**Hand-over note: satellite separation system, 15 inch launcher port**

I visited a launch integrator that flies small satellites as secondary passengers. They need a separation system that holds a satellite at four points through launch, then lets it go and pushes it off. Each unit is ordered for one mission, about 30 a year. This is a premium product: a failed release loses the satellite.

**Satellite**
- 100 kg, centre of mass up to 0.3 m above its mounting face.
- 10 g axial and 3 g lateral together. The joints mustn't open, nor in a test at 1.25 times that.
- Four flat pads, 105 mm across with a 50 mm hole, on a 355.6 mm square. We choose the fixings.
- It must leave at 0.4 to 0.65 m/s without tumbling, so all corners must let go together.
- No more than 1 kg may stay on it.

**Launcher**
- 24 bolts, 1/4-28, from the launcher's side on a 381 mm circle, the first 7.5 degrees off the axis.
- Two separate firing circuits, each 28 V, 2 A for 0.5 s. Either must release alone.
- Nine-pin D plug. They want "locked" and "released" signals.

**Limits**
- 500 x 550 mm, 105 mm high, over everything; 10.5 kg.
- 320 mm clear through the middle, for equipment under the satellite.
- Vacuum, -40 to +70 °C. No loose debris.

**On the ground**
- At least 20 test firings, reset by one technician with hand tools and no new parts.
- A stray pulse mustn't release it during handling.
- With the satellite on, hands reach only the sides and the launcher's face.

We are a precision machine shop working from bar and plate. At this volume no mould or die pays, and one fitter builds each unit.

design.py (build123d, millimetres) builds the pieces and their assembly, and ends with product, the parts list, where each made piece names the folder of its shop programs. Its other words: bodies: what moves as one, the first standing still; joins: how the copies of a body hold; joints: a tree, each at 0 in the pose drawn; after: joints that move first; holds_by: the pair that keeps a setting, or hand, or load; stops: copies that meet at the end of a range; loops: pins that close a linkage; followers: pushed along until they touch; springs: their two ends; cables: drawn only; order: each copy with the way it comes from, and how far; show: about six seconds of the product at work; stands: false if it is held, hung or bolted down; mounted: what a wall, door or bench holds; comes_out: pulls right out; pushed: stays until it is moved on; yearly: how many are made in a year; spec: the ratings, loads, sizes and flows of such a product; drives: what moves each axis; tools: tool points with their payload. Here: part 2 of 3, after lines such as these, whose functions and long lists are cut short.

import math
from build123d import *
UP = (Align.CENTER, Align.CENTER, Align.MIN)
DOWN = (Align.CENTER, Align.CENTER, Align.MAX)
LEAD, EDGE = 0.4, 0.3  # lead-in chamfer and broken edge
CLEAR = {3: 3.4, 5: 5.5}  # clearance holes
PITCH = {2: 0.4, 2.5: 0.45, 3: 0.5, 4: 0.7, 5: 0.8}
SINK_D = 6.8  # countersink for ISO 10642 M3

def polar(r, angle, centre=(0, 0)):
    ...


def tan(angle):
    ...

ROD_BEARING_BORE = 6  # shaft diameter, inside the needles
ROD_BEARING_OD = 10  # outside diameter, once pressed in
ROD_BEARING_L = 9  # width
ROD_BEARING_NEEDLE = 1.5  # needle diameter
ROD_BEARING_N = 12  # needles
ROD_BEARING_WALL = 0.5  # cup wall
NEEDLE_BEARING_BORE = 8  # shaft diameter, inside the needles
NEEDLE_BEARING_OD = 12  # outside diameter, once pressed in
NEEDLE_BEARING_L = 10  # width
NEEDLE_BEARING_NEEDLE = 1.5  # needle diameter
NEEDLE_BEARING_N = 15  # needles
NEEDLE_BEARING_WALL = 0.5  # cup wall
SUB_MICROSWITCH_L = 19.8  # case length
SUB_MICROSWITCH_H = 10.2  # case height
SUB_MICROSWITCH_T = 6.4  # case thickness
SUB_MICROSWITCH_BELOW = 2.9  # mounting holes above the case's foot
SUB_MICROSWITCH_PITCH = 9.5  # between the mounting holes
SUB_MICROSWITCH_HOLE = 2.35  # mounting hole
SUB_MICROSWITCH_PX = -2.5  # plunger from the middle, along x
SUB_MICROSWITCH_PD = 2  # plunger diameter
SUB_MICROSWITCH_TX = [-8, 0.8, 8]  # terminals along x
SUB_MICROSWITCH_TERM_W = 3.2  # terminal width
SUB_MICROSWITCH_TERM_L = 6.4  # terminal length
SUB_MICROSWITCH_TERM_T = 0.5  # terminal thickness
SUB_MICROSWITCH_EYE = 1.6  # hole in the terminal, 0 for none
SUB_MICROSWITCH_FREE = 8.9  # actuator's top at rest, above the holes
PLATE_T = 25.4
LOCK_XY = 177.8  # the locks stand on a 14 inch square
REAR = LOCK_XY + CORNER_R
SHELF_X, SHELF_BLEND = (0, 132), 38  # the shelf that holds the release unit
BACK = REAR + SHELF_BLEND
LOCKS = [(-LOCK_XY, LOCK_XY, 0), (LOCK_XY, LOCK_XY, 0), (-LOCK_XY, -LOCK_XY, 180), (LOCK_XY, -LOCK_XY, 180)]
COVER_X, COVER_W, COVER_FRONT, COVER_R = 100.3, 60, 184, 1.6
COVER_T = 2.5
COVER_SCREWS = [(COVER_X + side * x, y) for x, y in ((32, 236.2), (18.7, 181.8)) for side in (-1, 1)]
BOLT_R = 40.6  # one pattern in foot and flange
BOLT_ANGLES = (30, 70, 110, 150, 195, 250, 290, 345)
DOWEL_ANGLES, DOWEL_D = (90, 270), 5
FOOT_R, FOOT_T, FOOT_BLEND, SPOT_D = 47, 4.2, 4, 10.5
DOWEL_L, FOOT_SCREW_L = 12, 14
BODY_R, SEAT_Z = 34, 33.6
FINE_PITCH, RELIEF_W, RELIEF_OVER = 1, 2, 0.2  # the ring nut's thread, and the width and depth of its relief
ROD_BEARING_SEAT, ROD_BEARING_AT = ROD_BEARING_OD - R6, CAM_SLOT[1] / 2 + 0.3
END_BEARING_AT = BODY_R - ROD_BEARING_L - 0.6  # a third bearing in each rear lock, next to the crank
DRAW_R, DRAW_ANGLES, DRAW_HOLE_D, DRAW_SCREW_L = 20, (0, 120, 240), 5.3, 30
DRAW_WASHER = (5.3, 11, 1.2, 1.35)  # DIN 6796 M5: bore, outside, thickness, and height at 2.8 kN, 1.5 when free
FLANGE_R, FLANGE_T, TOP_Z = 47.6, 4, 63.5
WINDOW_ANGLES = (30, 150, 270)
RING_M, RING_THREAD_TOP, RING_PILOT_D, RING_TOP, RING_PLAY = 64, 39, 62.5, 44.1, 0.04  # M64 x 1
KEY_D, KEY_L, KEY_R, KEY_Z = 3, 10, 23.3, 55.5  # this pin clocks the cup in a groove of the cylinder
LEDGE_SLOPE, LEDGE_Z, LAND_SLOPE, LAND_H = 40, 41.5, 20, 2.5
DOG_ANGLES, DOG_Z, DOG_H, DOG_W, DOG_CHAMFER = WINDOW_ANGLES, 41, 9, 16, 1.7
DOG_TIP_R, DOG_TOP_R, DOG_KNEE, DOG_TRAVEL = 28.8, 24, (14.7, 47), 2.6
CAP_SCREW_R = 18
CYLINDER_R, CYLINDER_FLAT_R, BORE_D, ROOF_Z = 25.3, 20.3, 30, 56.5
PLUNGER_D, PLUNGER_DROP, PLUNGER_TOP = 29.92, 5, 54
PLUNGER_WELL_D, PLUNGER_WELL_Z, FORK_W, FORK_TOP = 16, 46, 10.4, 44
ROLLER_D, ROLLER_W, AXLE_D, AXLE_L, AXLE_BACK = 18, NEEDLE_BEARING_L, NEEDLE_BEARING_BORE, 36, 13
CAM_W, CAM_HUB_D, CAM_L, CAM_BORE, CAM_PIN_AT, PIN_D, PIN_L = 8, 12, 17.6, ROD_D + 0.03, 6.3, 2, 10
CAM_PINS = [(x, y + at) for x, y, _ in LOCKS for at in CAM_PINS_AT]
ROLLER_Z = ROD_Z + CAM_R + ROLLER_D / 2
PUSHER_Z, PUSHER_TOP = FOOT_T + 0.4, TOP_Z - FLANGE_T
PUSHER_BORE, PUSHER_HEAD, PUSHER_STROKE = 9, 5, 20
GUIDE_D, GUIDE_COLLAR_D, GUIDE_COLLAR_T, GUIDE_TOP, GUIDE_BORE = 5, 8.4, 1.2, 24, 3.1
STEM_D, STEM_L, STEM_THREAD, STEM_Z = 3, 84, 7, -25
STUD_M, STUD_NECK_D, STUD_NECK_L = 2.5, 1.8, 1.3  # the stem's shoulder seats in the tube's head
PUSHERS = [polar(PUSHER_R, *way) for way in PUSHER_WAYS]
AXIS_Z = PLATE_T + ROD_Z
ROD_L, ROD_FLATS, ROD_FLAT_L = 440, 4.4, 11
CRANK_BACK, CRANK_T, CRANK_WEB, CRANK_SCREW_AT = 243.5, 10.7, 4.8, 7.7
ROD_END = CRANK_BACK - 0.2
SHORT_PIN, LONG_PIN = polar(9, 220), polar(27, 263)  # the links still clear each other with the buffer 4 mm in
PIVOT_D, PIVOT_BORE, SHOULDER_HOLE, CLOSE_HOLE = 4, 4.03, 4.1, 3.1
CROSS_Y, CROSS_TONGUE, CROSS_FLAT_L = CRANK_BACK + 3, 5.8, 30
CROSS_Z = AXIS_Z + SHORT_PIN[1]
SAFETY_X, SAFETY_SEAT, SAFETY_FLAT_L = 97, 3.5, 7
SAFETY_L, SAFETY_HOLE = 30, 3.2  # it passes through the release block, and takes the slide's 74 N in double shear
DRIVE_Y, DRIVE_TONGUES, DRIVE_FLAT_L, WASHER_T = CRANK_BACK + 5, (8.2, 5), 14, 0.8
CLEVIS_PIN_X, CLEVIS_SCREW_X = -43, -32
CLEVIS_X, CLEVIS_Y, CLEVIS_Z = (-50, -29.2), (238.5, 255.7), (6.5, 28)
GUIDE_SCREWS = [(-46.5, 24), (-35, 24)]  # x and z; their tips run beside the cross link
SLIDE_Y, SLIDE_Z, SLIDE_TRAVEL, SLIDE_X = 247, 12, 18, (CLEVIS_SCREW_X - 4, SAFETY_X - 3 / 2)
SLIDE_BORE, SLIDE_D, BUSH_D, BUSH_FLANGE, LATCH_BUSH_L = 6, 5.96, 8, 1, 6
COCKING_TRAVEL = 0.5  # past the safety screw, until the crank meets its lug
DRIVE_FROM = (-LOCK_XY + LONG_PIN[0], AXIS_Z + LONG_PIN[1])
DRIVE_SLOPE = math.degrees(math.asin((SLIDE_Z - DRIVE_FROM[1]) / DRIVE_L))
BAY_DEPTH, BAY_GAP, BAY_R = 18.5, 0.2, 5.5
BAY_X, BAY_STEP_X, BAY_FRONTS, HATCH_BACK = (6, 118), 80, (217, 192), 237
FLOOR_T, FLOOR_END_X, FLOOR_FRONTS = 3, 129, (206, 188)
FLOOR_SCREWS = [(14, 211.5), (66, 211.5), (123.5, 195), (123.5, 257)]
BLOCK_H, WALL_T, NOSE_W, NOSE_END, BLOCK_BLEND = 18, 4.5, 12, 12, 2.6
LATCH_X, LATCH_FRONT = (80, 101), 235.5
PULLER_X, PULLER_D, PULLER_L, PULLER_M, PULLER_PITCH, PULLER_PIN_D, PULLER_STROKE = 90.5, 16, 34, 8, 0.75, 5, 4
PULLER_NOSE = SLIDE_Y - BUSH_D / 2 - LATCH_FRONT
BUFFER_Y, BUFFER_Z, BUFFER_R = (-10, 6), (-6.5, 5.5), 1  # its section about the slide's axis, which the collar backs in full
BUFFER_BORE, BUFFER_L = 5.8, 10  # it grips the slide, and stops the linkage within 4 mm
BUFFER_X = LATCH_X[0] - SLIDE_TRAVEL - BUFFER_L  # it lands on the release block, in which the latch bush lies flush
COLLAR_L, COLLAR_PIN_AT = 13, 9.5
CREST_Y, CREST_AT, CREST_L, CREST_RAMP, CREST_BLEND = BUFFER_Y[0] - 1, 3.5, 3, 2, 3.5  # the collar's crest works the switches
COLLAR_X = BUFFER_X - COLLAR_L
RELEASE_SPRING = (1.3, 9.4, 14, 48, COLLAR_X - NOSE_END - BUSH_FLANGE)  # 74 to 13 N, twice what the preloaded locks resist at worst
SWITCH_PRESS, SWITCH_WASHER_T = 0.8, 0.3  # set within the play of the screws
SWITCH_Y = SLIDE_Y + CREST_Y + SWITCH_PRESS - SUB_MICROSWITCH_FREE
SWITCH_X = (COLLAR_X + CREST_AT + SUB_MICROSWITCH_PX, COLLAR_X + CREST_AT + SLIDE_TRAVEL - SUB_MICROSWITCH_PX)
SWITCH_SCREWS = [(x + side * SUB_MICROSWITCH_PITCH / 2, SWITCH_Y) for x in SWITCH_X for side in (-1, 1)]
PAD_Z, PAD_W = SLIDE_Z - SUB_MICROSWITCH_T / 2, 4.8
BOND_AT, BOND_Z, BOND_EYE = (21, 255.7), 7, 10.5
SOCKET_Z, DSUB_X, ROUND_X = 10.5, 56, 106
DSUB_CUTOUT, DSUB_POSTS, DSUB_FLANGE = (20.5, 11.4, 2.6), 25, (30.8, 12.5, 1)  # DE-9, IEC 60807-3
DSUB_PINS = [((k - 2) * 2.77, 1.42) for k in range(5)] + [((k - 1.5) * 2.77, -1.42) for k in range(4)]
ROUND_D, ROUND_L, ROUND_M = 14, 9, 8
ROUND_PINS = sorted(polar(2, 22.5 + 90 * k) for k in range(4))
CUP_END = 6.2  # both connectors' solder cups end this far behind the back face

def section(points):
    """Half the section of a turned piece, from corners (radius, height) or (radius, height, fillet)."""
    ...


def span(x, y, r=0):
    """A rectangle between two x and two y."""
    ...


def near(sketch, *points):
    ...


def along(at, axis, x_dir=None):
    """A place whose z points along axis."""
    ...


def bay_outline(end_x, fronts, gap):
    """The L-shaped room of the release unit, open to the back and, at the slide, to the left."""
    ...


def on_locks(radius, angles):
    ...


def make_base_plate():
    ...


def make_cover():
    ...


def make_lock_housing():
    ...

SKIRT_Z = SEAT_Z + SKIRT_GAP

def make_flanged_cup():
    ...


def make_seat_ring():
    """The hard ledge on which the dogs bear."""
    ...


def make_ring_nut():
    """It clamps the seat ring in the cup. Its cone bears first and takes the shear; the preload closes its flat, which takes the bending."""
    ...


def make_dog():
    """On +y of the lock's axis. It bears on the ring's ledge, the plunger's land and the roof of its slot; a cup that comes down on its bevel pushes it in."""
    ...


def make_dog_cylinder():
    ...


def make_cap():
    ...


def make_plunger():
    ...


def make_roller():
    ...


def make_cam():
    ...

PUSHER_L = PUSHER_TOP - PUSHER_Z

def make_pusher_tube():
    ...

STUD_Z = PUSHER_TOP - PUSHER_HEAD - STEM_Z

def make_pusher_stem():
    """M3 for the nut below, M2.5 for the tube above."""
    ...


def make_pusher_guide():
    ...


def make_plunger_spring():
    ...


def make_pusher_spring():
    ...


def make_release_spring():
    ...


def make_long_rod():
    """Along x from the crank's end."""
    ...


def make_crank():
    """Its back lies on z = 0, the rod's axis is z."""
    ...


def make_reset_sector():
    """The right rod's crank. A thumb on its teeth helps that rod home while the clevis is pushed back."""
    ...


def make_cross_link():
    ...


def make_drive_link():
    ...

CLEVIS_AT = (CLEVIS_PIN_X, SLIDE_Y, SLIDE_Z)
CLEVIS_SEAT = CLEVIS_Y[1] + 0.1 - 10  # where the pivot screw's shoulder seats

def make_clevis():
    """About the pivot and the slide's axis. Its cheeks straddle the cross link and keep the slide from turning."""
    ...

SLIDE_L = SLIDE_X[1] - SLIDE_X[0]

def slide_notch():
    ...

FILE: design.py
def make_slide_rod():
    """Along x from the clevis end."""
    with BuildPart() as rod:
        with BuildSketch(Plane.YZ):
            Circle(SLIDE_D / 2)
        extrude(amount=SLIDE_L)
        chamfer(rod.edges().filter_by(GeomType.CIRCLE), LEAD)
        with Locations(along((CLEVIS_SCREW_X - SLIDE_X[0], SLIDE_D / 2, 0), (0, 1, 0))):
            Hole(3 / 2, SLIDE_D)  # M3
        with Locations((COLLAR_X + COLLAR_PIN_AT - SLIDE_X[0], 0, SLIDE_D / 2)):
            Hole(PIN_D / 2, SLIDE_D)
        extrude(slide_notch(), SLIDE_D, both=True, mode=Mode.SUBTRACT)
    return rod.part


def collar_outline():
    (front, back), start, end = BUFFER_Y, CREST_AT - CREST_L / 2, CREST_AT + CREST_L / 2
    with BuildSketch(mode=Mode.PRIVATE) as outline:
        Polygon((0, back), (0, front), (start, CREST_Y), (end, CREST_Y), (end + CREST_RAMP, front), (COLLAR_L, front), (COLLAR_L, back), align=None)
        fillet(near(outline, (end + CREST_RAMP, front)), CREST_BLEND)
    return outline.sketch


def make_switch_collar():
    """Along x from the spring's seat."""
    bottom, top = BUFFER_Z
    with BuildPart() as collar:
        extrude(Plane.XY.offset(bottom) * collar_outline(), top - bottom)
        with Locations(along((COLLAR_L, 0, 0), (1, 0, 0))):
            Hole(SLIDE_BORE / 2, COLLAR_L)
        with Locations((COLLAR_PIN_AT, 0, top)):
            Hole(PIN_D / 2, top - bottom)
    return collar.part


def make_buffer():
    with BuildPart() as buffer:
        with BuildSketch():
            add(span(BUFFER_Y, BUFFER_Z, BUFFER_R))
            Circle(BUFFER_BORE / 2, mode=Mode.SUBTRACT)
        extrude(amount=BUFFER_L)
    return buffer.part


BLOCK_AT = (SHELF_X[0], SLIDE_Y, 0)


def block_walls():
    with BuildSketch(mode=Mode.PRIVATE) as walls:
        add(span((BAY_X[0], BAY_X[1]), (BACK - WALL_T, BACK)))
        add(span((SHELF_X[0] - SHELF_BLEND, NOSE_END), (SLIDE_Y - NOSE_W / 2, BACK)))
        fillet(near(walls, (NOSE_END, BACK - WALL_T)), BLOCK_BLEND)
        add(bay_outline(BAY_X[1], BAY_FRONTS, BAY_GAP), mode=Mode.INTERSECT)
        add(span(LATCH_X, (LATCH_FRONT, SLIDE_Y + NOSE_W / 2), 2))
    return walls.sketch


def block_pads():
    with BuildSketch(mode=Mode.PRIVATE) as pads:
        with Locations([(x, SWITCH_Y) for x in SWITCH_X]):
            SlotCenterToCenter(SUB_MICROSWITCH_PITCH, PAD_W)
    return pads.sketch


def bond_boss():
    with BuildSketch(mode=Mode.PRIVATE) as boss:
        add([span((NOSE_END, BOND_AT[0] + 4), (BOND_AT[1] - 3, BACK - WALL_T)), span((NOSE_END - 1, BAY_X[1] - 1), (BACK - WALL_T, BACK)),
             span((NOSE_END - 1, NOSE_END), (SLIDE_Y, BACK))])
        fillet(near(boss, (BOND_AT[0] + 4, BACK - WALL_T), (NOSE_END, BOND_AT[1] - 3)), BLOCK_BLEND)
    return boss.sketch


def make_release_block():
    """Floor, slide guides and connector wall in one; z is the plate's, y counts from the slide's axis."""
    home = Pos(*[-v for v in BLOCK_AT])
    with BuildPart() as block:
        for outline, height in ((bay_outline(FLOOR_END_X, FLOOR_FRONTS, BAY_GAP), FLOOR_T), (block_walls(), BLOCK_H), (block_pads(), PAD_Z), (bond_boss(), BOND_Z)):
            extrude(home * outline, height, dir=(0, 0, 1))
        with Locations(home):
            with Locations(along((LATCH_X[1], SLIDE_Y, SLIDE_Z), (1, 0, 0))):
                Hole(BUSH_D / 2, LATCH_X[1] + SHELF_BLEND)
            with Locations(along((PULLER_X, LATCH_FRONT, SLIDE_Z), (0, -1, 0))):
                Hole(PULLER_M / 2, SLIDE_Y + NOSE_W / 2 - LATCH_FRONT)  # M8 x 0.75
            with Locations((SAFETY_X, CROSS_Y, BLOCK_H)):
                Hole(SAFETY_HOLE / 2, BLOCK_H)
            with Locations([(x, y, PAD_Z) for x, y in SWITCH_SCREWS]):
                Hole(2 / 2, PAD_Z)  # M2
            with Locations((*BOND_AT, BOND_Z)):
                Cylinder(3 / 2, BOND_Z, align=DOWN, mode=Mode.SUBTRACT)  # M3
            with Locations([along((x, y, 0), (0, 0, -1)) for x, y in FLOOR_SCREWS]):
                CounterSinkHole(CLEAR[3] / 2, SINK_D / 2, FLOOR_T, 90)
            with Locations([along((DSUB_X + side * DSUB_POSTS / 2, BACK, SOCKET_Z), (0, 1, 0)) for side in (-1, 1)]):
                Hole(3 / 2, WALL_T)  # M3
            with Locations(along((ROUND_X, BACK, SOCKET_Z), (0, 1, 0))):
                Hole(ROUND_M / 2, WALL_T)  # M8 x 0.75
        with BuildSketch(Plane((DSUB_X - BLOCK_AT[0], BACK - BLOCK_AT[1], SOCKET_Z), (1, 0, 0), (0, -1, 0))):
            RectangleRounded(*DSUB_CUTOUT)
        extrude(amount=WALL_T, mode=Mode.SUBTRACT)
    return block.part


# ---------------------------------------------------------------- bought parts


def socket_screw(m, length):
    """ISO 4762."""
    head, key = {2: (3.8, 1.5), 3: (5.5, 2.5), 5: (8.5, 4)}[m]
    with BuildPart() as screw:
        Cylinder(head / 2, m, align=UP)
        chamfer(screw.edges().sort_by(Axis.Z)[-1], 0.08 * m)
        Cylinder(m / 2, length, align=DOWN)
        chamfer(screw.edges().sort_by(Axis.Z)[0], 0.12 * m)
        with BuildSketch(Plane.XY.offset(m)):
            RegularPolygon(key / 2, 6, major_radius=False)
        extrude(amount=-0.55 * m, mode=Mode.SUBTRACT)
    return screw.part


def countersunk_screw(length):
    """ISO 10642 M3."""
    with BuildPart() as screw:
        revolve(section([(0, 0), (3.36, 0), (1.5, -1.86), (1.5, EDGE - length), (1.2, -length), (0, -length)]))
        with BuildSketch():
            RegularPolygon(1, 6, major_radius=False)
        extrude(amount=-1.3, mode=Mode.SUBTRACT)
    return screw.part


def shoulder_screw(length):
    with BuildPart() as screw:
        revolve(section([(0, length + 3), (3.2, length + 3), (3.5, length + 2.7), (3.5, length), (PIVOT_D / 2, length), (PIVOT_D / 2, 0),
                         (1.1, 0), (1.1, -1.5), (1.5, -1.5), (1.5, -6.7), (1.2, -7), (0, -7)]))
        with BuildSketch(Plane.XY.offset(length + 3)):
            RegularPolygon(1, 6, major_radius=False)
        extrude(amount=-1.5, mode=Mode.SUBTRACT)
    return screw.part


def make_draw_washer():
    """DIN 6796, as loaded; its outer edge stands on z = 0."""
    bore, outside, thickness, height = DRAW_WASHER
    with BuildPart() as washer:
        revolve(section([(outside / 2, 0), (outside / 2, thickness), (bore / 2, height), (bore / 2, height - thickness)]))
    return washer.part


def make_lock_nut():
    """ISO 10511 M3."""
    with BuildPart() as nut:
        with BuildSketch():
            RegularPolygon(5.5 / 2, 6, major_radius=False)
        extrude(amount=2.4)
        Cylinder(2.6, 4, align=UP)
        Cylinder(1.5, 4, align=UP, mode=Mode.SUBTRACT)
    return nut.part


def plain_washer(bore, outside, thickness):
    """ISO 7089."""
    with BuildPart() as washer:
        Cylinder(outside / 2, thickness, align=UP)
        Cylinder(bore / 2, thickness, align=UP, mode=Mode.SUBTRACT)
    return washer.part


def dowel(d, length):
    with BuildPart() as pin:
        Cylinder(d / 2, length, align=UP)
        chamfer(pin.edges().filter_by(GeomType.CIRCLE), d / 10)
    return pin.part


def make_spring_pin():
    """Its slot faces along x, the line of its load."""
    with BuildPart() as pin:
        Cylinder(PIN_D / 2, PIN_L, align=DOWN)
        chamfer(pin.edges().filter_by(GeomType.CIRCLE), 0.2)
        Cylinder(PIN_D / 2 - 0.4, PIN_L, align=DOWN, mode=Mode.SUBTRACT)
        with Locations((PIN_D / 2, 0)):
            Box(PIN_D, 0.24, PIN_L, align=DOWN, mode=Mode.SUBTRACT)
    return pin.part


def make_bush():
    with BuildPart() as bush:
        revolve(section([(3, 1, 0.9), (6, 1), (6, 0), (BUSH_D / 2, 0), (BUSH_D / 2, -6.4), (3.8, -7), (3, -7)]))
    return bush.part


def make_latch_bush():
    with BuildPart() as bush:
        revolve(section([(SLIDE_BORE / 2, 0), (BUSH_D / 2, 0), (BUSH_D / 2, LATCH_BUSH_L - 0.6), (BUSH_D / 2 - 0.2, LATCH_BUSH_L), (SLIDE_BORE / 2, LATCH_BUSH_L)]))
        chamfer(bush.edges().filter_by(GeomType.CIRCLE).sort_by(SortBy.RADIUS)[:2], 0.2)
    return bush.part


def make_rod_bearing_cup():
    with BuildPart() as cup:
        Cylinder(ROD_BEARING_OD / 2, ROD_BEARING_L)
        fillet(cup.edges().filter_by(GeomType.CIRCLE), 0.8 * ROD_BEARING_WALL)  # drawn and rolled over
        Cylinder(ROD_BEARING_OD / 2 - ROD_BEARING_WALL, ROD_BEARING_L - 2 * ROD_BEARING_WALL, mode=Mode.SUBTRACT)
        Cylinder(ROD_BEARING_BORE / 2 + 0.2 * ROD_BEARING_NEEDLE, ROD_BEARING_L, mode=Mode.SUBTRACT)  # the lips keep the cage in
    return Pos(0, 0, ROD_BEARING_L / 2) * cup.part


def make_rod_bearing_needles():
    middle, room = (ROD_BEARING_BORE + ROD_BEARING_NEEDLE) / 2, ROD_BEARING_L - 2 * ROD_BEARING_WALL
    with BuildPart() as needles:
        Cylinder(middle + 0.25 * ROD_BEARING_NEEDLE, room - 0.2)  # the cage
        Cylinder(middle - 0.2 * ROD_BEARING_NEEDLE, room, mode=Mode.SUBTRACT)
        with PolarLocations(middle, ROD_BEARING_N):
            Cylinder(ROD_BEARING_NEEDLE / 2 - 0.01, room - 0.4 * ROD_BEARING_NEEDLE - 0.6)
    return Pos(0, 0, ROD_BEARING_L / 2) * needles.part


def make_needle_bearing_cup():
    with BuildPart() as cup:
        Cylinder(NEEDLE_BEARING_OD / 2, NEEDLE_BEARING_L)
        fillet(cup.edges().filter_by(GeomType.CIRCLE), 0.8 * NEEDLE_BEARING_WALL)  # drawn and rolled over
        Cylinder(NEEDLE_BEARING_OD / 2 - NEEDLE_BEARING_WALL, NEEDLE_BEARING_L - 2 * NEEDLE_BEARING_WALL, mode=Mode.SUBTRACT)
        Cylinder(NEEDLE_BEARING_BORE / 2 + 0.2 * NEEDLE_BEARING_NEEDLE, NEEDLE_BEARING_L, mode=Mode.SUBTRACT)  # the lips keep the cage in
    return Pos(0, 0, NEEDLE_BEARING_L / 2) * cup.part


def make_needle_bearing_needles():
    middle, room = (NEEDLE_BEARING_BORE + NEEDLE_BEARING_NEEDLE) / 2, NEEDLE_BEARING_L - 2 * NEEDLE_BEARING_WALL
    with BuildPart() as needles:
        Cylinder(middle + 0.25 * NEEDLE_BEARING_NEEDLE, room - 0.2)  # the cage
        Cylinder(middle - 0.2 * NEEDLE_BEARING_NEEDLE, room, mode=Mode.SUBTRACT)
        with PolarLocations(middle, NEEDLE_BEARING_N):
            Cylinder(NEEDLE_BEARING_NEEDLE / 2 - 0.01, room - 0.4 * NEEDLE_BEARING_NEEDLE - 0.6)
    return Pos(0, 0, NEEDLE_BEARING_L / 2) * needles.part


def make_puller_body():
    """Its shoulder lies on z = 0, the nose points to +z."""
    with BuildPart() as body:
        Cylinder(PULLER_D / 2, PULLER_L, align=DOWN)
        chamfer(body.edges().filter_by(GeomType.CIRCLE), 0.5)
        with Locations([(side * (PULLER_D / 2 + 1), 0, -10) for side in (-1, 1)]):
            Box(4, PULLER_D, 8, mode=Mode.SUBTRACT)  # spanner flats
        Cylinder(PULLER_M / 2, PULLER_NOSE, align=UP)
        with Locations((0, 0, PULLER_NOSE)):
            Cylinder(PULLER_PIN_D / 2 + 0.03, 12 + PULLER_STROKE, align=DOWN, mode=Mode.SUBTRACT)
    return body.part


def make_puller_pin():
    with BuildPart() as pin:
        with Locations((0, 0, PULLER_NOSE + PULLER_STROKE)):
            Cylinder(PULLER_PIN_D / 2, 12 + PULLER_STROKE, align=DOWN)
        chamfer(pin.edges().sort_by(Axis.Z)[-1], 0.3)
    return pin.part


def make_sub_microswitch_case():
    top = SUB_MICROSWITCH_H - SUB_MICROSWITCH_BELOW
    with BuildPart() as case:
        with Locations((0, top - SUB_MICROSWITCH_H / 2, SUB_MICROSWITCH_T / 2)):
            Box(SUB_MICROSWITCH_L, SUB_MICROSWITCH_H, SUB_MICROSWITCH_T)
        chamfer(case.edges().filter_by(Axis.Z), 0.4)
        with Locations((-SUB_MICROSWITCH_PITCH / 2, 0, SUB_MICROSWITCH_T / 2), (SUB_MICROSWITCH_PITCH / 2, 0, SUB_MICROSWITCH_T / 2)):
            Cylinder(SUB_MICROSWITCH_HOLE / 2, SUB_MICROSWITCH_T, mode=Mode.SUBTRACT)
        with Locations(Location((SUB_MICROSWITCH_PX, top - 1, SUB_MICROSWITCH_T / 2), (90, 0, 0))):
            Cylinder(SUB_MICROSWITCH_PD / 2 + 0.05, 2.4, mode=Mode.SUBTRACT)  # the plunger's guide
        with BuildSketch(Plane.XY.offset(SUB_MICROSWITCH_T - 1.2)):
            with Locations((0, top - SUB_MICROSWITCH_H / 2)):
                Rectangle(SUB_MICROSWITCH_L, SUB_MICROSWITCH_H)
                Rectangle(SUB_MICROSWITCH_L - 0.4, SUB_MICROSWITCH_H - 0.4, mode=Mode.SUBTRACT)
        extrude(amount=0.15, mode=Mode.SUBTRACT)  # joint of case and cover
    return case.part


def make_sub_microswitch_plunger():
    foot = SUB_MICROSWITCH_H - SUB_MICROSWITCH_BELOW - 1.2
    with BuildPart() as plunger:
        with Locations(Location((SUB_MICROSWITCH_PX, (SUB_MICROSWITCH_FREE + foot) / 2, SUB_MICROSWITCH_T / 2), (90, 0, 0))):
            Cylinder(SUB_MICROSWITCH_PD / 2, SUB_MICROSWITCH_FREE - foot)
        fillet(plunger.edges().group_by(Axis.Y)[-1], SUB_MICROSWITCH_PD / 5)
    return plunger.part


def make_sub_microswitch_terminals():
    with BuildPart() as tabs:
        with Locations(*[(x, -SUB_MICROSWITCH_BELOW - SUB_MICROSWITCH_TERM_L / 2, SUB_MICROSWITCH_T / 2) for x in SUB_MICROSWITCH_TX]):
            Box(SUB_MICROSWITCH_TERM_T, SUB_MICROSWITCH_TERM_L, SUB_MICROSWITCH_TERM_W)
        if SUB_MICROSWITCH_EYE:
            with Locations(*[Location((x, -SUB_MICROSWITCH_BELOW - SUB_MICROSWITCH_TERM_L + 2.2, SUB_MICROSWITCH_T / 2), (0, 90, 0)) for x in SUB_MICROSWITCH_TX]):
                Cylinder(SUB_MICROSWITCH_EYE / 2, 2, mode=Mode.SUBTRACT)
    return tabs.part


def d_shape(width, height, r):
    with BuildSketch(mode=Mode.PRIVATE) as shape:
        Trapezoid(width, height, 80, rotation=180)
        fillet(shape.vertices(), r)
    return shape.sketch


def make_d_connector():
    """Its flange lies on z = 0, the plug comes from +z."""
    with BuildPart() as socket:
        with BuildSketch():
            RectangleRounded(*DSUB_FLANGE[:2], 1)
            with GridLocations(DSUB_POSTS, 0, 2, 1):
                Circle(1.55, mode=Mode.SUBTRACT)
        extrude(amount=DSUB_FLANGE[2])
        extrude(d_shape(17.4, 7.9, 2.4), DSUB_FLANGE[2] + 6, dir=(0, 0, 1))
        extrude(d_shape(19.3, 10.7, 2.6), 4, dir=(0, 0, -1))
        with Locations(DSUB_PINS):
            Cylinder(0.7, CUP_END, align=DOWN)
        with Locations([(x, y, DSUB_FLANGE[2] + 6) for x, y in DSUB_PINS]):
            Hole(0.55, 5)
    return socket.part


def make_jack_post():
    with BuildPart() as post:
        with BuildSketch():
            RegularPolygon(2.5, 6, major_radius=False)
        extrude(amount=5)
        Cylinder(1.5, 5.5, align=DOWN)
        with Locations((0, 0, 5)):
            Hole(1.5, 4)
    return post.part


def make_round_connector():
    with BuildPart() as socket:
        Cylinder(ROUND_D / 2, ROUND_L, align=UP)
        chamfer(socket.edges().sort_by(Axis.Z)[-1], 0.6)
        Cylinder(ROUND_M / 2, WALL_T, align=DOWN)
        with Locations((0, 0, ROUND_L)):
            Hole(4.5, 7)
        with Locations(ROUND_PINS):
            Cylinder(0.5, CUP_END, align=DOWN)
            Cylinder(0.35, ROUND_L - 2, align=UP)
    return socket.part


def make_solder_tag():
    with BuildPart() as tag:
        with BuildSketch():
            Circle(2.75)
            with Locations((BOND_EYE / 2, 0)):
                SlotCenterToCenter(BOND_EYE, 3)
            Circle(1.6, mode=Mode.SUBTRACT)
            with Locations((BOND_EYE, 0)):
                Circle(0.7, mode=Mode.SUBTRACT)
        extrude(amount=0.3)
    return tag.part


# ---------------------------------------------------------------- places

X, Y, Z = (1, 0, 0), (0, 1, 0), (0, 0, 1)
LEFT, FRONT, UNDER = (-1, 0, 0), (0, -1, 0), (0, 0, -1)
LOCK_AT = [Location((x, y, PLATE_T), (0, 0, turn)) for x, y, turn in LOCKS]
ROD_X = (-LOCK_XY, LOCK_XY)
ROD_BEARINGS = [along((x, y + side * ROD_BEARING_AT, AXIS_Z), (0, side, 0)) for x, y, _ in LOCKS for side in (-1, 1)]
ROD_BEARINGS += [along((x, LOCK_XY + END_BEARING_AT, AXIS_Z), Y) for x in ROD_X]
DOGS = [(angle + turn, (x, y)) for x, y, turn in LOCKS for angle in DOG_ANGLES]
SWITCH_AT = [Location((SWITCH_X[0], SWITCH_Y, PAD_Z + SUB_MICROSWITCH_T), (0, 180, 0)), Location((SWITCH_X[1], SWITCH_Y, PAD_Z))]
PULLER_AT = along((PULLER_X, LATCH_FRONT, SLIDE_Z), Y)

if __name__ == "__main__":
    housing, cup, ring, cylinder, cap = make_lock_housing(), make_flanged_cup(), make_seat_ring(), make_dog_cylinder(), make_cap()
    ring_nut, rod_cup, rod_needles = make_ring_nut(), make_rod_bearing_cup(), make_rod_bearing_needles()
    plunger, plunger_spring, roller, cam, dog = make_plunger(), make_plunger_spring(), make_roller(), make_cam(), make_dog()
    needle_cup, needles, axle, spring_pin = make_needle_bearing_cup(), make_needle_bearing_needles(), dowel(AXLE_D, AXLE_L), make_spring_pin()
    tube, stem, guide, pusher_spring, nut = make_pusher_tube(), make_pusher_stem(), make_pusher_guide(), make_pusher_spring(), make_lock_nut()
    long_rod, foot_dowel, key_pin, jack_post = make_long_rod(), dowel(DOWEL_D, DOWEL_L), dowel(KEY_D, KEY_L), make_jack_post()
    draw_screw, draw_washer, guide_screw = socket_screw(5, DRAW_SCREW_L), make_draw_washer(), socket_screw(3, 4)
    washer, switch_washer = plain_washer(4.3, 9, WASHER_T), plain_washer(2.2, 5, SWITCH_WASHER_T)
    foot_screw, cap_screw, crank_screw, switch_screw = socket_screw(5, FOOT_SCREW_L), socket_screw(3, 8), socket_screw(3, 10), socket_screw(2, 10)
    cover_screw, block_screw, short_pivot, long_pivot = countersunk_screw(6), countersunk_screw(8), shoulder_screw(6), shoulder_screw(10)
    case, button, terminals = make_sub_microswitch_case(), make_sub_microswitch_plunger(), make_sub_microswitch_terminals()
    assembly = Compound(children=[
        Location() * make_base_plate(),  # Base plate-1
        Location((COVER_X, COVER_FRONT, PLATE_T - COVER_T)) * make_cover(),  # Cover-1
        *[Location((x, y, PLATE_T - 0.04)) * cover_screw for x, y in COVER_SCREWS],  # Cover screw
        *[at * housing for at in LOCK_AT],  # Lock housing
        *[Location((x, y, PLATE_T + FOOT_T)) * foot_screw for x, y in on_locks(BOLT_R, BOLT_ANGLES)],  # Foot screw
        *[Location((x, y, PLATE_T + FOOT_T - DOWEL_L)) * foot_dowel for x, y in on_locks(BOLT_R, DOWEL_ANGLES)],  # Dowel
        *[at * rod_cup for at in ROD_BEARINGS],  # Rod bearing cup
        *[at * rod_needles for at in ROD_BEARINGS],  # Rod needles
        *[along((x, y, AXIS_Z), FRONT) * cam for x, y, _ in LOCKS],  # Cam
        *[Location((x, y, AXIS_Z + PIN_L / 2)) * spring_pin for x, y in CAM_PINS],  # Cam pin
        *[at * plunger for at in LOCK_AT],  # Plunger
        *[along((x, y - ROLLER_W / 2, PLATE_T + ROLLER_Z), Y) * roller for x, y, _ in LOCKS],  # Roller
        *[along((x, y - ROLLER_W / 2, PLATE_T + ROLLER_Z), Y) * needle_cup for x, y, _ in LOCKS],  # Needle cup
        *[along((x, y - ROLLER_W / 2, PLATE_T + ROLLER_Z), Y) * needles for x, y, _ in LOCKS],  # Needles
        *[at * along((0, -AXLE_BACK, ROLLER_Z), Y) * axle for at in LOCK_AT],  # Roller axle
        *[at * Location((0, 0, PLUNGER_WELL_Z)) * plunger_spring for at in LOCK_AT],  # Plunger spring
        *[at * cylinder for at in LOCK_AT],  # Dog cylinder
        *[along((x, y, PLATE_T), UNDER) * draw_washer for x, y in on_locks(DRAW_R, DRAW_ANGLES)],  # Draw washer
        *[along((x, y, PLATE_T - DRAW_WASHER[3]), UNDER) * draw_screw for x, y in on_locks(DRAW_R, DRAW_ANGLES)],  # Draw screw
        *[Location((*centre, PLATE_T), (0, 0, angle - 90)) * dog for angle, centre in DOGS],  # Dog
        *[at * cap for at in LOCK_AT],  # Cap
        *[Location((x, y, PLATE_T + TOP_Z)) * cap_screw for x, y in on_locks(CAP_SCREW_R, WINDOW_ANGLES)],  # Cap screw
        *[at * ring for at in LOCK_AT],  # Seat ring
        *[at * ring_nut for at in LOCK_AT],  # Ring nut
        *[at * cup for at in LOCK_AT],  # Flanged cup
        *[at * along((0, KEY_R, KEY_Z), Y) * key_pin for at in LOCK_AT],  # Key pin
        *[Location((x, y, PLATE_T)) * guide for x, y in PUSHERS],  # Pusher guide
        *[Location((x, y, PLATE_T + FOOT_T + GUIDE_COLLAR_T)) * pusher_spring for x, y in PUSHERS],  # Pusher spring
        *[Location((x, y, PLATE_T + PUSHER_Z)) * tube for x, y in PUSHERS],  # Pusher tube
        *[Location((x, y, PLATE_T + STEM_Z)) * stem for x, y in PUSHERS],  # Pusher stem
        *[along((x, y, PLATE_T - PUSHER_STROKE), UNDER) * nut for x, y in PUSHERS],  # Pusher nut
        *[Location((x, ROD_END, AXIS_Z), (0, 0, -90)) * long_rod for x in ROD_X],  # Long rod
        along((ROD_X[0], CRANK_BACK, AXIS_Z), FRONT) * make_crank(),  # Crank-1
        along((ROD_X[1], CRANK_BACK, AXIS_Z), FRONT) * make_reset_sector(),  # Reset sector-1
        *[Location((x, CRANK_BACK - CRANK_SCREW_AT, AXIS_Z + ROD_FLATS / 2)) * crank_screw for x in ROD_X],  # Crank screw
        along((ROD_X[0] + SHORT_PIN[0], CROSS_Y, CROSS_Z), FRONT) * make_cross_link(),  # Cross link-1
        *[along((x + SHORT_PIN[0], CRANK_BACK, CROSS_Z), Y) * short_pivot for x in ROD_X],  # Short pivot
        Location((SAFETY_X, CROSS_Y, CROSS_Z + SAFETY_SEAT)) * socket_screw(3, SAFETY_L),  # Safety screw-1
        along((DRIVE_FROM[0], DRIVE_Y, DRIVE_FROM[1]), FRONT) * Rot(0, 0, DRIVE_SLOPE) * make_drive_link(),  # Drive link-1
        along((DRIVE_FROM[0], CRANK_BACK, DRIVE_FROM[1]), Y) * long_pivot,  # Long pivot-1
        along((CLEVIS_PIN_X, CLEVIS_SEAT, SLIDE_Z), Y) * long_pivot,  # Long pivot-2
        *[along((DRIVE_FROM[0], DRIVE_Y + side * (DRIVE_TONGUES[0] / 2 + 0.05), DRIVE_FROM[1]), (0, side, 0)) * washer for side in (-1, 1)],  # Thrust washer
        Location(CLEVIS_AT) * make_clevis(),  # Clevis-1
        along((CLEVIS_SCREW_X, CLEVIS_Y[1], SLIDE_Z), Y) * socket_screw(3, 14),  # Clevis screw-1

        *[along((x, CLEVIS_Y[1], z), Y) * guide_screw for x, z in GUIDE_SCREWS],  # Guide screw
        Location(BLOCK_AT) * make_release_block(),  # Release block-1
        *[along((x, y, 0.04), UNDER) * block_screw for x, y in FLOOR_SCREWS],  # Block screw
        along((NOSE_END, SLIDE_Y, SLIDE_Z), X) * make_bush(),  # Slide bush-1
        along((LATCH_X[0], SLIDE_Y, SLIDE_Z), X) * make_latch_bush(),  # Latch bush-1
        Location((SLIDE_X[0], SLIDE_Y, SLIDE_Z)) * make_slide_rod(),  # Slide rod-1
        Location((COLLAR_X, SLIDE_Y, SLIDE_Z)) * make_switch_collar(),  # Switch collar-1
        Location((COLLAR_X + COLLAR_PIN_AT, SLIDE_Y, SLIDE_Z + PIN_L / 2)) * spring_pin,  # Collar pin-1
        along((COLLAR_X, SLIDE_Y, SLIDE_Z), LEFT) * make_release_spring(),  # Release spring-1
        along((BUFFER_X, SLIDE_Y, SLIDE_Z), X) * make_buffer(),  # Buffer-1
        PULLER_AT * make_puller_body(),  # Pin puller-1
        PULLER_AT * make_puller_pin(),  # Trigger pin-1
        *[at * case for at in SWITCH_AT],  # Switch
        *[at * Location((0, -pressed, 0)) * button for at, pressed in zip(SWITCH_AT, (SWITCH_PRESS, 0))],  # Switch button
        *[at * terminals for at in SWITCH_AT],  # Switch terminals
        *[Location((x, y, PAD_Z + SUB_MICROSWITCH_T)) * switch_washer for x, y in SWITCH_SCREWS],  # Switch washer
        *[Location((x, y, PAD_Z + SUB_MICROSWITCH_T + SWITCH_WASHER_T)) * switch_screw for x, y in SWITCH_SCREWS],  # Switch screw
        along((DSUB_X, BACK, SOCKET_Z), Y, LEFT) * make_d_connector(),  # Firing connector-1
        *[along((DSUB_X + side * DSUB_POSTS / 2, BACK + DSUB_FLANGE[2], SOCKET_Z), Y) * jack_post for side in (-1, 1)],  # Jack post
        along((ROUND_X, BACK, SOCKET_Z), Y, LEFT) * make_round_connector(),  # Sensor connector-1
        Location((*BOND_AT, BOND_Z)) * make_solder_tag(),  # Bonding tag-1
        Location((*BOND_AT, BOND_Z + 0.3)) * socket_screw(3, 6),  # Bonding screw-1
    ])


# ---------------------------------------------------------------- product


def thread(male, d, pitch, start, end):
    start, end = ([0, 0, p] if isinstance(p, (int, float)) else p for p in (start, end))
    return {"male": male, "d": d, "pitch": pitch, "from": start, "to": end}


def made(folder, material, finish, *threads):
    return {"folder": folder, "material": material, "finish": finish, **({"threads": list(threads)} if threads else {})}


def bought(name, material, finish, grams, *threads):
    return {"bought": name, "material": material, "finish": finish, "grams": grams, **({"threads": list(threads)} if threads else {})}


def standard(name):
    return {"bought": name, "material": "stainless steel A4", "finish": "stainless steel"}


def copies(name, *numbers):
    return [f"{name}-{n}" for n in numbers]


def of_lock(name, lock, each):
    return copies(name, *range(each * (lock - 1) + 1, each * lock + 1))


def every(name, count):
    return of_lock(name, 1, count)


WIRE_D = 0.8  # AWG 26 in PTFE


def wire(colour, *corners):
    """A wire in the frame along straight runs, with bends of three diameters and a little more."""
    points = [Vector(p) for p in corners]
    ways = [(b - a).normalized() for a, b in zip(points, points[1:])]
    through = [(points[0], ways[0])]
    for corner, before, after in zip(points[1:], ways, ways[1:]):
        reach = 3.05 * WIRE_D * tan(before.get_angle(after) / 2)
        through += [(corner - before * reach, before), (corner + after * reach, after)]
    through.append((points[-1], ways[-1]))
    through = [t for k, t in enumerate(through) if k == 0 or (t[0] - through[k - 1][0]).length > 0.3]
    return {"d": WIRE_D, "finish": f"{colour} plastic", "through": [["frame", [round(v, 2) for v in p], [round(v, 3) for v in way]] for p, way in through]}


def harness():
    cups, turn = BACK - CUP_END, BACK - CUP_END - 2.5
    low, high, puller_end = FLOOR_T + 0.7, BAY_DEPTH - 3.7, LATCH_FRONT - PULLER_L
    back, side = BACK - WALL_T - 0.7, BAY_X[1] - 0.7
    d_pins = [(DSUB_X + x, SOCKET_Z + z) for x, z in DSUB_PINS]
    wires = []

    def into_puller(lane, lead, loop, z):
        bend = puller_end - loop
        return [(lane, REAR - 10, z), (lane, bend, z), (lead, bend, z), (lead, puller_end, z)]

    for k, (x, z) in enumerate(d_pins[4:0:-1]):  # firing circuits, one above the other along the walls
        run = [(x + high + k - z, turn, high + k), (DSUB_X + DSUB_POSTS / 2, turn, high + k), (PULLER_X, back, low + k), (side, back, low + k), (side, LATCH_FRONT, low + k)]
        wires.append(wire(("red", "black")[k % 2], (x, cups, z), (x, turn, z), *run, *into_puller(side, PULLER_X, 4, SLIDE_Z + k)))
    for k, (x, z) in enumerate(sorted((ROUND_X - x, SOCKET_Z + z) for x, z in ROUND_PINS)):  # the pin's position switches, under the slide
        wires.append(wire("white", (x, cups, z), (x, turn, z), (x, turn, low), (x, LATCH_FRONT, low), *into_puller(x, PULLER_X + 4.5 - 3 * k, 3 + k, SLIDE_Z - 2.5)))
    tabs = [SWITCH_X[0] - SUB_MICROSWITCH_TX[0], SWITCH_X[0] - SUB_MICROSWITCH_TX[1], SWITCH_X[1] + SUB_MICROSWITCH_TX[1], SWITCH_X[1] + SUB_MICROSWITCH_TX[0]]
    root, under = SWITCH_Y - SUB_MICROSWITCH_BELOW, SLIDE_Z - SUB_MICROSWITCH_TERM_W / 2
    for k, ((x, z), tab) in enumerate(zip(d_pins[5:], tabs)):  # switches, between their pads
        lane = tabs[0] + k * (tabs[3] - tabs[0]) / 3
        rise = [(tab, root - 2.5, low), (tab, root - 2.5, under)] if k in (0, 3) else [(lane, root - 5.6, low), (tab, root - 5.6, low), (tab, root - 5.6, under)]
        wires.append(wire(("yellow", "blue")[k % 2], (x, cups, z), (x, turn, z), (x, turn, low), (x, SLIDE_Y + 2, low), (lane, SLIDE_Y - 8, low), *rise))
    (x, z), eye = d_pins[0], BOND_AT[0] + BOND_EYE
    return [*wires, wire("green", (x, cups, z), (x, turn, z), (eye, BOND_AT[1], z), (eye, BOND_AT[1], BOND_Z + 0.3))]


FOUR, EIGHT = range(1, 5), range(1, 9)
END_BEARINGS = {1: [9], 2: [10]}  # by lock
SAFETY_TURNS = 360 * SAFETY_L / PITCH[3]
ARMED = {"safety": SAFETY_TURNS, "trigger": PULLER_STROKE}
CUP_LIFT = 40  # a cup is clear of its lock after 33
PULLER = "shape-memory pin puller actuator 28 V, two circuits of 2 A, 110 N, stroke 4 in 0.3 s, spring return, two position switches"
SWITCH = "subminiature microswitch 20 x 10 x 6.4, 5 A 250 V, solder"
NEEDLE = "drawn cup needle bearing HK0810, 8 x 12 x 10"
ROD_NEEDLE = "drawn cup needle bearing HK0609, 6 x 10 x 9"
SPRING_PIN = {**bought("slotted spring pin ISO 8752 2 x 10, heavy duty, 2.82 kN", "spring steel", "oiled spring steel", 0.146), "flexible": True}


def lock_group(n):
    return {"group": f"housing {n}", "steps": [
        {"put": [f"Lock housing-{n}"]},
        *[{"put": [f"Rod bearing cup-{k}", f"Rod needles-{k}"], "path": [[0, -side * (ROD_BEARING_L + 1), 0], [0, 0, 40]]} for k, side in ((2 * n - 1, -1), (2 * n, 1))],
        *[{"put": [f"Rod bearing cup-{k}", f"Rod needles-{k}"], "from": Y, "travel": 25} for k in END_BEARINGS.get(n, [])],
        {"put": of_lock("Pusher guide", n, 2), "from": Z, "travel": 45},
        {"put": of_lock("Pusher spring", n, 2), "from": Z, "travel": 40},
        {"put": of_lock("Pusher tube", n, 2), "from": Z, "travel": 55},
        {"put": of_lock("Pusher stem", n, 2), "from": UNDER, "travel": 65},
        {"put": of_lock("Pusher nut", n, 2), "from": UNDER, "travel": 10}]}


def head_steps(n):
    """The head is closed on the bench, and lowered into its housing over the cocked cam and the caged pushers."""
    keyed = [*polar(1, 90 + LOCKS[n - 1][2]), 0]
    return [
        {"group": f"roller {n}", "steps": [{"put": [f"Roller-{n}"]}, {"put": [f"Needle cup-{n}", f"Needles-{n}"], "from": Y, "travel": 14}]},
        {"group": f"cup {n}", "steps": [{"put": [f"Flanged cup-{n}"]}, {"put": [f"Key pin-{n}"], "from": keyed, "travel": 26}]},
        {"group": f"head {n}", "steps": [
            {"put": [f"Dog cylinder-{n}"]},
            {"put": [f"Plunger spring-{n}"], "from": UNDER, "travel": 45},
            {"put": [f"Plunger-{n}"], "from": UNDER, "travel": 45},
            {"put": [f"@roller {n}"], "from": UNDER, "travel": 30},
            {"put": [f"Roller axle-{n}"], "from": keyed, "travel": 42},
            *[{"put": [f"Dog-{k + 1}"], "from": [*polar(1, DOGS[k][0]), 0], "travel": 18} for k in range(3 * n - 3, 3 * n)],
            {"put": [f"Cap-{n}"], "from": Z, "travel": 20},
            {"put": of_lock("Cap screw", n, 3), "from": Z, "travel": 12},
            {"put": [f"@cup {n}"], "from": Z, "travel": 40},
            {"put": [f"Seat ring-{n}"], "from": UNDER, "travel": 30},
            {"put": [f"Ring nut-{n}"], "from": UNDER, "travel": 25}]},
        {"put": [f"@head {n}"], "from": Z, "travel": 50}]


product = {
    "name": "Four-point satellite separation system",
    "yearly": 30,
    "pieces": {
        "Base plate": made("base_plate", "aluminium 6061-T6", "aluminium"),
        "Cover": made("cover", "aluminium 6061-T6", "aluminium"),
        "Lock housing": made("lock_housing", "aluminium 7075-T6", "#1b1b1d anodised"),
        "Flanged cup": made("flanged_cup", "aluminium 7075-T6", "nickel", thread(False, RING_M, FINE_PITCH, SKIRT_Z, RING_THREAD_TOP)),
        "Seat ring": made("seat_ring", "stainless steel 420", "stainless steel"),
        "Ring nut": made("ring_nut", "stainless steel 303", "stainless steel", thread(True, RING_M, FINE_PITCH, SEAT_Z, RING_THREAD_TOP)),
        "Dog cylinder": made("dog_cylinder", "aluminium 7075-T6", "#1b1b1d anodised"),
        "Dog": made("dog", "phosphor bronze", "dark grey paint"),  # a bonded MoS2 film: nothing in a lock's load path is oiled
        "Cap": made("cap", "aluminium 7075-T6", "#1b1b1d anodised"),
        "Plunger": made("plunger", "stainless steel 420", "stainless steel"),
        "Roller": made("roller", "stainless steel 420", "stainless steel"),
        "Cam": made("cam", "stainless steel 420", "stainless steel"),
        "Plunger spring": made("plunger_spring", "stainless spring steel 301", "stainless steel"),
        "Pusher tube": made("pusher_tube", "stainless steel 303", "stainless steel", thread(False, STUD_M, PITCH[STUD_M], PUSHER_L - PUSHER_HEAD, PUSHER_L)),
        "Pusher stem": made("pusher_stem", "stainless steel 420", "stainless steel", thread(True, STEM_D, PITCH[3], 0, STEM_THREAD), thread(True, STUD_M, PITCH[STUD_M], STUD_Z + STUD_NECK_L, STEM_L)),
        "Pusher guide": made("pusher_guide", "phosphor bronze", "bronze"),
        "Pusher spring": made("pusher_spring", "stainless spring steel 301", "stainless steel"),
        "Long rod": made("long_rod", "bearing steel 100Cr6", "chrome"),  # hardened through, for the shock of firing at its overhung crank
        "Crank": made("crank", "stainless steel 420", "blackened steel"),
        "Reset sector": made("reset_sector", "stainless steel 420", "blackened steel"),
        "Cross link": made("cross_link", "stainless steel 303", "stainless steel"),
        "Drive link": made("drive_link", "stainless steel 303", "stainless steel"),
        "Clevis": made("clevis", "stainless steel 420", "blackened steel"),
        "Release block": made("release_block", "aluminium 6061-T6", "aluminium"),
        "Slide rod": made("slide_rod", "stainless steel 420", "stainless steel"),
        "Switch collar": made("switch_collar", "phosphor bronze", "bronze"),
        "Buffer": made("buffer", "silicone", "black rubber"),  # low-outgassing, low-temperature grade, 80 Shore A
        "Release spring": made("release_spring", "stainless spring steel 301", "stainless steel"),
        # For flight, the bought parts are ordered in their stainless and vacuum grades
        "Pin puller": bought(PULLER, "stainless steel", "stainless steel", 42, thread(True, PULLER_M, PULLER_PITCH, 0, PULLER_NOSE)),
        "Trigger pin": bought(PULLER, "hardened stainless steel", "stainless steel", 3),
        "Switch": bought(SWITCH, "pbt", "black plastic", 1.3),
        "Switch button": bought(SWITCH, "pbt", "red plastic", 0.02),
        "Switch terminals": bought(SWITCH, "brass", "silver-plated", 0.28),
        "Firing connector": bought("D-sub connector DE-9, panel socket, solder cups, 5 A 250 V", "brass, gold plated", "gold", 7),
        "Jack post": bought("D-sub jack post M3 x 5.5, 5 across flats", "stainless steel", "stainless steel", 0.9, thread(True, 3, PITCH[3], 0, -5.5)),
        "Sensor connector": bought("circular push-pull connector, 4 pins, panel socket M8 x 0.75, 2 A 60 V", "aluminium", "#35508c paint", 4, thread(True, ROUND_M, PULLER_PITCH, 0, -WALL_T)),
        "Bonding tag": bought("solder tag M3, straight", "brass", "tin", 0.1),
        "Needle cup": bought(NEEDLE, "case-hardened sheet steel", "bright steel", 1.65),
        "Needles": bought(NEEDLE, "bearing steel 100Cr6 needles in a steel cage", "bright steel", 1.35),
        "Roller axle": bought("hardened dowel pin 8 h6 x 36, steel", "hardened steel, 60 HRC", "ground steel", 14.2),
        "Rod bearing cup": bought(ROD_NEEDLE, "case-hardened sheet steel", "bright steel", 1.38),
        "Rod needles": bought(ROD_NEEDLE, "bearing steel 100Cr6 needles in a steel cage", "bright steel", 1.12),
        "Slide bush": bought("flanged composite bush 6 x 8 x 8, flange 12", "mild steel strip with sintered bronze and PTFE lining", "tin-plated steel", 1.79),
        "Latch bush": bought("wrapped composite bush 6 x 8 x 6", "mild steel strip with sintered bronze and PTFE lining", "tin-plated steel", 0.99),
        "Cam pin": SPRING_PIN,
        "Collar pin": SPRING_PIN,
        "Draw washer": bought("conical spring washer DIN 6796 M5, 11 x 5.3 x 1.2, 5.5 kN flat", "stainless spring steel", "stainless steel", 0.69),
        "Short pivot": bought("shoulder screw 4 x 6, M3, 12.9", "alloy steel 12.9", "steel", 1.7, thread(True, 3, PITCH[3], -1.5, -7)),
        "Long pivot": bought("shoulder screw 4 x 10, M3, 12.9", "alloy steel 12.9", "steel", 2.1, thread(True, 3, PITCH[3], -1.5, -7)),
        "Thrust washer": standard("ISO7089 M4"),
        "Switch washer": standard("ISO7089 M2"),
        "Dowel": standard(f"ISO2338 {DOWEL_D}x{DOWEL_L}"),
        "Key pin": standard(f"ISO2338 {KEY_D}x{KEY_L}"),
        "Draw screw": standard(f"ISO4762 M5x{DRAW_SCREW_L}"),
        "Guide screw": standard("ISO4762 M3x4"),
        "Foot screw": standard(f"ISO4762 M5x{FOOT_SCREW_L}"),
        "Cap screw": standard("ISO4762 M3x8"),
        "Crank screw": standard("ISO4762 M3x10"),
        "Clevis screw": standard("ISO4762 M3x14"),
        "Safety screw": bought(f"socket head cap screw M3 x {SAFETY_L}, fully threaded, A4-70", "stainless steel A4", "stainless steel", 1.7, thread(True, 3, PITCH[3], 0, -SAFETY_L)),
        "Bonding screw": standard("ISO4762 M3x6"),
        "Switch screw": standard("ISO4762 M2x10"),
        "Cover screw": standard("ISO10642 M3x6"),
        "Block screw": standard("ISO10642 M3x8"),
        "Pusher nut": standard("ISO10511 M3"),
    },
    "bodies": {
        "frame": ["Base plate-1"],
        "trigger pin": ["Trigger pin-1"],
        "slide": ["Slide rod-1", "Switch collar-1", "Collar pin-1", "Buffer-1", "Clevis-1", "Clevis screw-1", *every("Guide screw", 2), "Long pivot-2"],
        "drive link": ["Drive link-1"],
        "left rod": ["Long rod-1", *copies("Cam", 1, 3), *copies("Cam pin", 1, 2, 5, 6), *copies("Rod needles", 1, 2, 5, 6, 9),
                     "Crank-1", "Crank screw-1", "Short pivot-1", "Long pivot-1", *every("Thrust washer", 2)],
        "cross link": ["Cross link-1"],
        "safety screw": ["Safety screw-1"],
        "right rod": ["Long rod-2", *copies("Cam", 2, 4), *copies("Cam pin", 3, 4, 7, 8), *copies("Rod needles", 3, 4, 7, 8, 10), "Reset sector-1", "Crank screw-2", "Short pivot-2"],
        **{f"plunger {n}": [f"Plunger-{n}", f"Roller axle-{n}", f"Needles-{n}"] for n in FOUR},
        **{f"roller {n}": [f"Roller-{n}", f"Needle cup-{n}"] for n in FOUR},
        **{f"cup {n}": [f"Flanged cup-{n}", f"Key pin-{n}", f"Seat ring-{n}", f"Ring nut-{n}"] for n in FOUR},
        **{f"dog {n}": [f"Dog-{n}"] for n in range(1, len(DOGS) + 1)},
        **{f"pusher {n}": [f"Pusher tube-{n}", f"Pusher stem-{n}", f"Pusher nut-{n}"] for n in EIGHT},
        **{f"switch button {n}": [f"Switch button-{n}"] for n in (1, 2)},
    },
    # Threads take threadlocker, except those of the safety screw, the self-locking nuts and the draw screws, which their spring washers keep tight.
    "joins": [
        *[[pin, "Base plate-1", "press"] for pin in every("Dowel", 8)],
        *[[name, f"Lock housing-{n}", "press"] for n in FOUR
          for name in of_lock("Rod bearing cup", n, 2) + copies("Rod bearing cup", *END_BEARINGS.get(n, [])) + of_lock("Pusher guide", n, 2)],
        *[[f"Key pin-{n}", f"Flanged cup-{n}", "press"] for n in FOUR],
        *[[name, "Release block-1", "press"] for name in ("Slide bush-1", "Latch bush-1")],
        *[[pin, name, "press"] for n in FOUR for pin in of_lock("Cam pin", n, 2) for name in (f"Cam-{n}", f"Long rod-{2 - n % 2}")],
        *[["Collar pin-1", name, "press"] for name in ("Switch collar-1", "Slide rod-1")],
        ["Buffer-1", "Slide rod-1", "press"],
        *[[f"Roller axle-{n}", f"Plunger-{n}", "press"] for n in FOUR],
        *[[f"Needle cup-{n}", f"Roller-{n}", "press"] for n in FOUR],
    ],
    "joints": [
        {"name": "trigger", "type": "slide", "on": "frame", "moves": "trigger pin", "at": [PULLER_X, SLIDE_Y, SLIDE_Z], "axis": FRONT, "range": [0, PULLER_STROKE]},
        {"name": "release", "type": "slide", "on": "frame", "moves": "slide", "at": [COLLAR_X, SLIDE_Y, SLIDE_Z], "axis": X, "range": [-COCKING_TRAVEL, SLIDE_TRAVEL],
         "after": ARMED, "holds_by": ["Trigger pin-1", "Slide rod-1"]},
        {"name": "drive link", "type": "hinge", "on": "slide", "moves": "drive link", "at": [CLEVIS_PIN_X, DRIVE_Y, SLIDE_Z], "axis": FRONT},
        {"name": "left rod", "type": "hinge", "on": "frame", "moves": "left rod", "at": [ROD_X[0], LOCK_XY, AXIS_Z], "axis": FRONT},
        {"name": "cross link", "type": "hinge", "on": "left rod", "moves": "cross link", "at": [ROD_X[0] + SHORT_PIN[0], CROSS_Y, CROSS_Z], "axis": FRONT},
        {"name": "right rod", "type": "hinge", "on": "frame", "moves": "right rod", "at": [ROD_X[1], LOCK_XY, AXIS_Z], "axis": FRONT},
        {"name": "safety", "type": "screw", "on": "cross link", "moves": "safety screw", "at": [SAFETY_X, CROSS_Y, CROSS_Z], "axis": Z, "pitch": PITCH[3],
         "range": [0, SAFETY_TURNS], "comes_out": True},
        *[{"name": f"plunger {n}", "type": "slide", "on": "frame", "moves": f"plunger {n}", "at": [x, y, PLATE_T + ROLLER_Z], "axis": UNDER, "range": [0, PLUNGER_DROP]}
          for n, (x, y, _) in enumerate(LOCKS, 1)],
        *[{"name": f"roller {n}", "type": "hinge", "on": f"plunger {n}", "moves": f"roller {n}", "at": [x, y, PLATE_T + ROLLER_Z], "axis": Y} for n, (x, y, _) in enumerate(LOCKS, 1)],
        *[{"name": f"cup {n}", "type": "slide", "on": "frame", "moves": f"cup {n}", "at": [x, y, PLATE_T + LEDGE_Z], "axis": Z, "range": [0, CUP_LIFT], "comes_out": True,
           "after": {**ARMED, "release": SLIDE_TRAVEL}, "holds_by": "load"} for n, (x, y, _) in enumerate(LOCKS, 1)],
        *[{"name": f"dog {n}", "type": "slide", "on": "frame", "moves": f"dog {n}", "at": [*polar(DOG_TOP_R, angle, centre), PLATE_T + DOG_Z + DOG_H / 2],
           "axis": [*polar(-1, angle), 0], "range": [0, DOG_TRAVEL]} for n, (angle, centre) in enumerate(DOGS, 1)],
        *[{"name": f"pusher {n}", "type": "slide", "on": "frame", "moves": f"pusher {n}", "at": [x, y, PLATE_T + GUIDE_TOP / 2], "axis": Z, "range": [0, PUSHER_STROKE]}
          for n, (x, y) in enumerate(PUSHERS, 1)],
        *[{"name": f"switch {n}", "type": "slide", "on": "frame", "moves": f"switch button {n}", "at": [COLLAR_X + CREST_AT + shift, SWITCH_Y + SUB_MICROSWITCH_FREE, SLIDE_Z], "axis": FRONT,
           "range": [-pressed, 1 - pressed]} for n, shift, pressed in ((1, 0, SWITCH_PRESS), (2, SLIDE_TRAVEL, 0))],
    ],
    "loops": [
        {"between": ["drive link", "left rod"], "at": [DRIVE_FROM[0], DRIVE_Y, DRIVE_FROM[1]], "axis": FRONT},
        {"between": ["cross link", "right rod"], "at": [ROD_X[1] + SHORT_PIN[0], CROSS_Y, CROSS_Z], "axis": FRONT},
    ],
    "stops": [
        {"joint": "release", "at": SLIDE_TRAVEL, "between": ["Buffer-1", "Release block-1"]},
        {"joint": "release", "at": -COCKING_TRAVEL, "between": ["Crank-1", "Base plate-1"]},
        *[{"joint": f"pusher {n}", "at": PUSHER_STROKE, "between": [f"Pusher nut-{n}", f"Lock housing-{(n + 1) // 2}"]} for n in EIGHT],
        *[{"joint": f"cup {n}", "at": 0, "between": [f"Ring nut-{n}", f"Lock housing-{n}"]} for n in FOUR],
    ],
    "followers": [
        *[{"joint": f"plunger {n}", "between": [f"Roller-{n}", f"Cam-{n}"], "toward": 1} for n in FOUR],
        *[{"joint": f"dog {k + 1}", "between": [f"Dog-{k + 1}", f"Seat ring-{k // 3 + 1}"], "pushed": True} for k in range(len(DOGS))],
        *[{"joint": f"pusher {n}", "between": [f"Pusher tube-{n}", f"Flanged cup-{(n + 1) // 2}"], "toward": 1} for n in EIGHT],
        *[{"joint": f"switch {n}", "between": [f"Switch button-{n}", "Switch collar-1"], "toward": -1} for n in (1, 2)],
    ],
    "springs": [
        {"copy": "Release spring-1", "from": ["frame", [COLLAR_X - RELEASE_SPRING[4], SLIDE_Y, SLIDE_Z]], "to": ["slide", [COLLAR_X, SLIDE_Y, SLIDE_Z]]},
        *[{"copy": f"Plunger spring-{n}", "from": ["frame", [x, y, PLATE_T + ROOF_Z]], "to": [f"plunger {n}", [x, y, PLATE_T + PLUNGER_WELL_Z]]} for n, (x, y, _) in enumerate(LOCKS, 1)],
        *[{"copy": f"Pusher spring-{n}", "from": ["frame", [x, y, PLATE_T + FOOT_T + GUIDE_COLLAR_T]], "to": [f"pusher {n}", [x, y, PLATE_T + PUSHER_TOP - PUSHER_HEAD]]}
          for n, (x, y) in enumerate(PUSHERS, 1)],
    ],
    # The trigger pin only blocks the slide; the springs do the work.
    "drives": [{"joint": "trigger", "by": ["Pin puller-1", "Trigger pin-1"], "rated": 110, "peak": 150, "speed": 13, "brake": False}],
    "tools": [{"on": f"Flanged cup-{n}", "at": [x, y, PLATE_T + TOP_Z], "payload_kg": 25} for n, (x, y, _) in enumerate(LOCKS, 1)],  # one 100 kg satellite on all four
    # Supply: two firing circuits, each 28 V 2 A for 0.5 s, switched and fused in the launcher; there is no board and no other rail.
    # Firing connector 3, 2 to circuit A and 5, 4 to circuit B of the pin puller (red, black); either one releases.
    # Firing connector 6, 7 to COM and NO of switch 1 (opens on release), 8, 9 to NO and COM of switch 2 (closes on release); 1 to the bonding tag.
    # Sensor connector 1, 2 and 3, 4 to the pin puller's position switches (white): pin drawn, and pin home, which is read before the safety screw comes out.
    # Stop circuit: the launcher's inhibits break both firing circuits; on the ground the safety screw blocks the slide and pins the cross link.
    # The wires are staked to the block's floor and walls with dots of epoxy, which aren't drawn
    "cables": harness(),
    "order": [
        {"put": ["Base plate-1"]},
        {"put": every("Dowel", 8), "from": Z, "travel": 15},
        {"group": "release unit", "steps": [
            {"put": ["Release block-1"]},
            {"put": ["Slide bush-1"], "path": [[8, 0, 0], [0, 0, 20]]},
            {"put": ["Latch bush-1"], "path": [[-8, 0, 0], [0, 0, 20]]},
            {"put": ["Bonding tag-1"], "from": Z, "travel": 15},
            {"put": ["Bonding screw-1"], "from": Z, "travel": 20},
            {"put": ["Switch collar-1"], "from": Z, "travel": 20},
            {"put": ["Buffer-1"], "from": Z, "travel": 20},
            {"put": ["Release spring-1"], "from": Z, "travel": 20},
            {"put": ["Slide rod-1"], "from": LEFT, "travel": 105},
            {"put": ["Collar pin-1"], "from": Z, "travel": 15},
            {"put": ["Pin puller-1", "Trigger pin-1"], "from": FRONT, "travel": 65},
            *[{"put": [f"Switch-{n}", f"Switch button-{n}", f"Switch terminals-{n}"], "from": FRONT, "travel": 45} for n in (1, 2)],
            {"put": every("Switch washer", 4), "from": Z, "travel": 15},
            {"put": every("Switch screw", 4), "from": Z, "travel": 15},
            {"put": ["Firing connector-1", "Sensor connector-1"], "from": Y, "travel": 12},
            {"put": every("Jack post", 2), "from": Y, "travel": 12}]},
        {"put": ["@release unit"], "from": UNDER, "travel": 30},
        {"put": every("Block screw", 4), "from": UNDER, "travel": 12},
        {"put": ["Clevis-1"], "path": [[-10, 0, 0], [0, 0, 30]]},
        {"put": ["Clevis screw-1", *every("Guide screw", 2)], "from": Y, "travel": 25},
        *[step for n in FOUR for step in (lock_group(n), {"put": [f"@housing {n}"], "from": Z, "travel": 35})],
        # Each pusher is pressed down and caged by a fork from below.
        {"put": every("Foot screw", 32), "from": Z, "travel": 40},
        {"put": every("Cam", 4), "from": Z, "travel": 45},
        {"put": every("Long rod", 2), "from": Y, "travel": 470},
        {"put": every("Cam pin", 8), "from": Z, "travel": 40},
        {"put": ["Crank-1", "Reset sector-1"], "from": Y, "travel": 35},
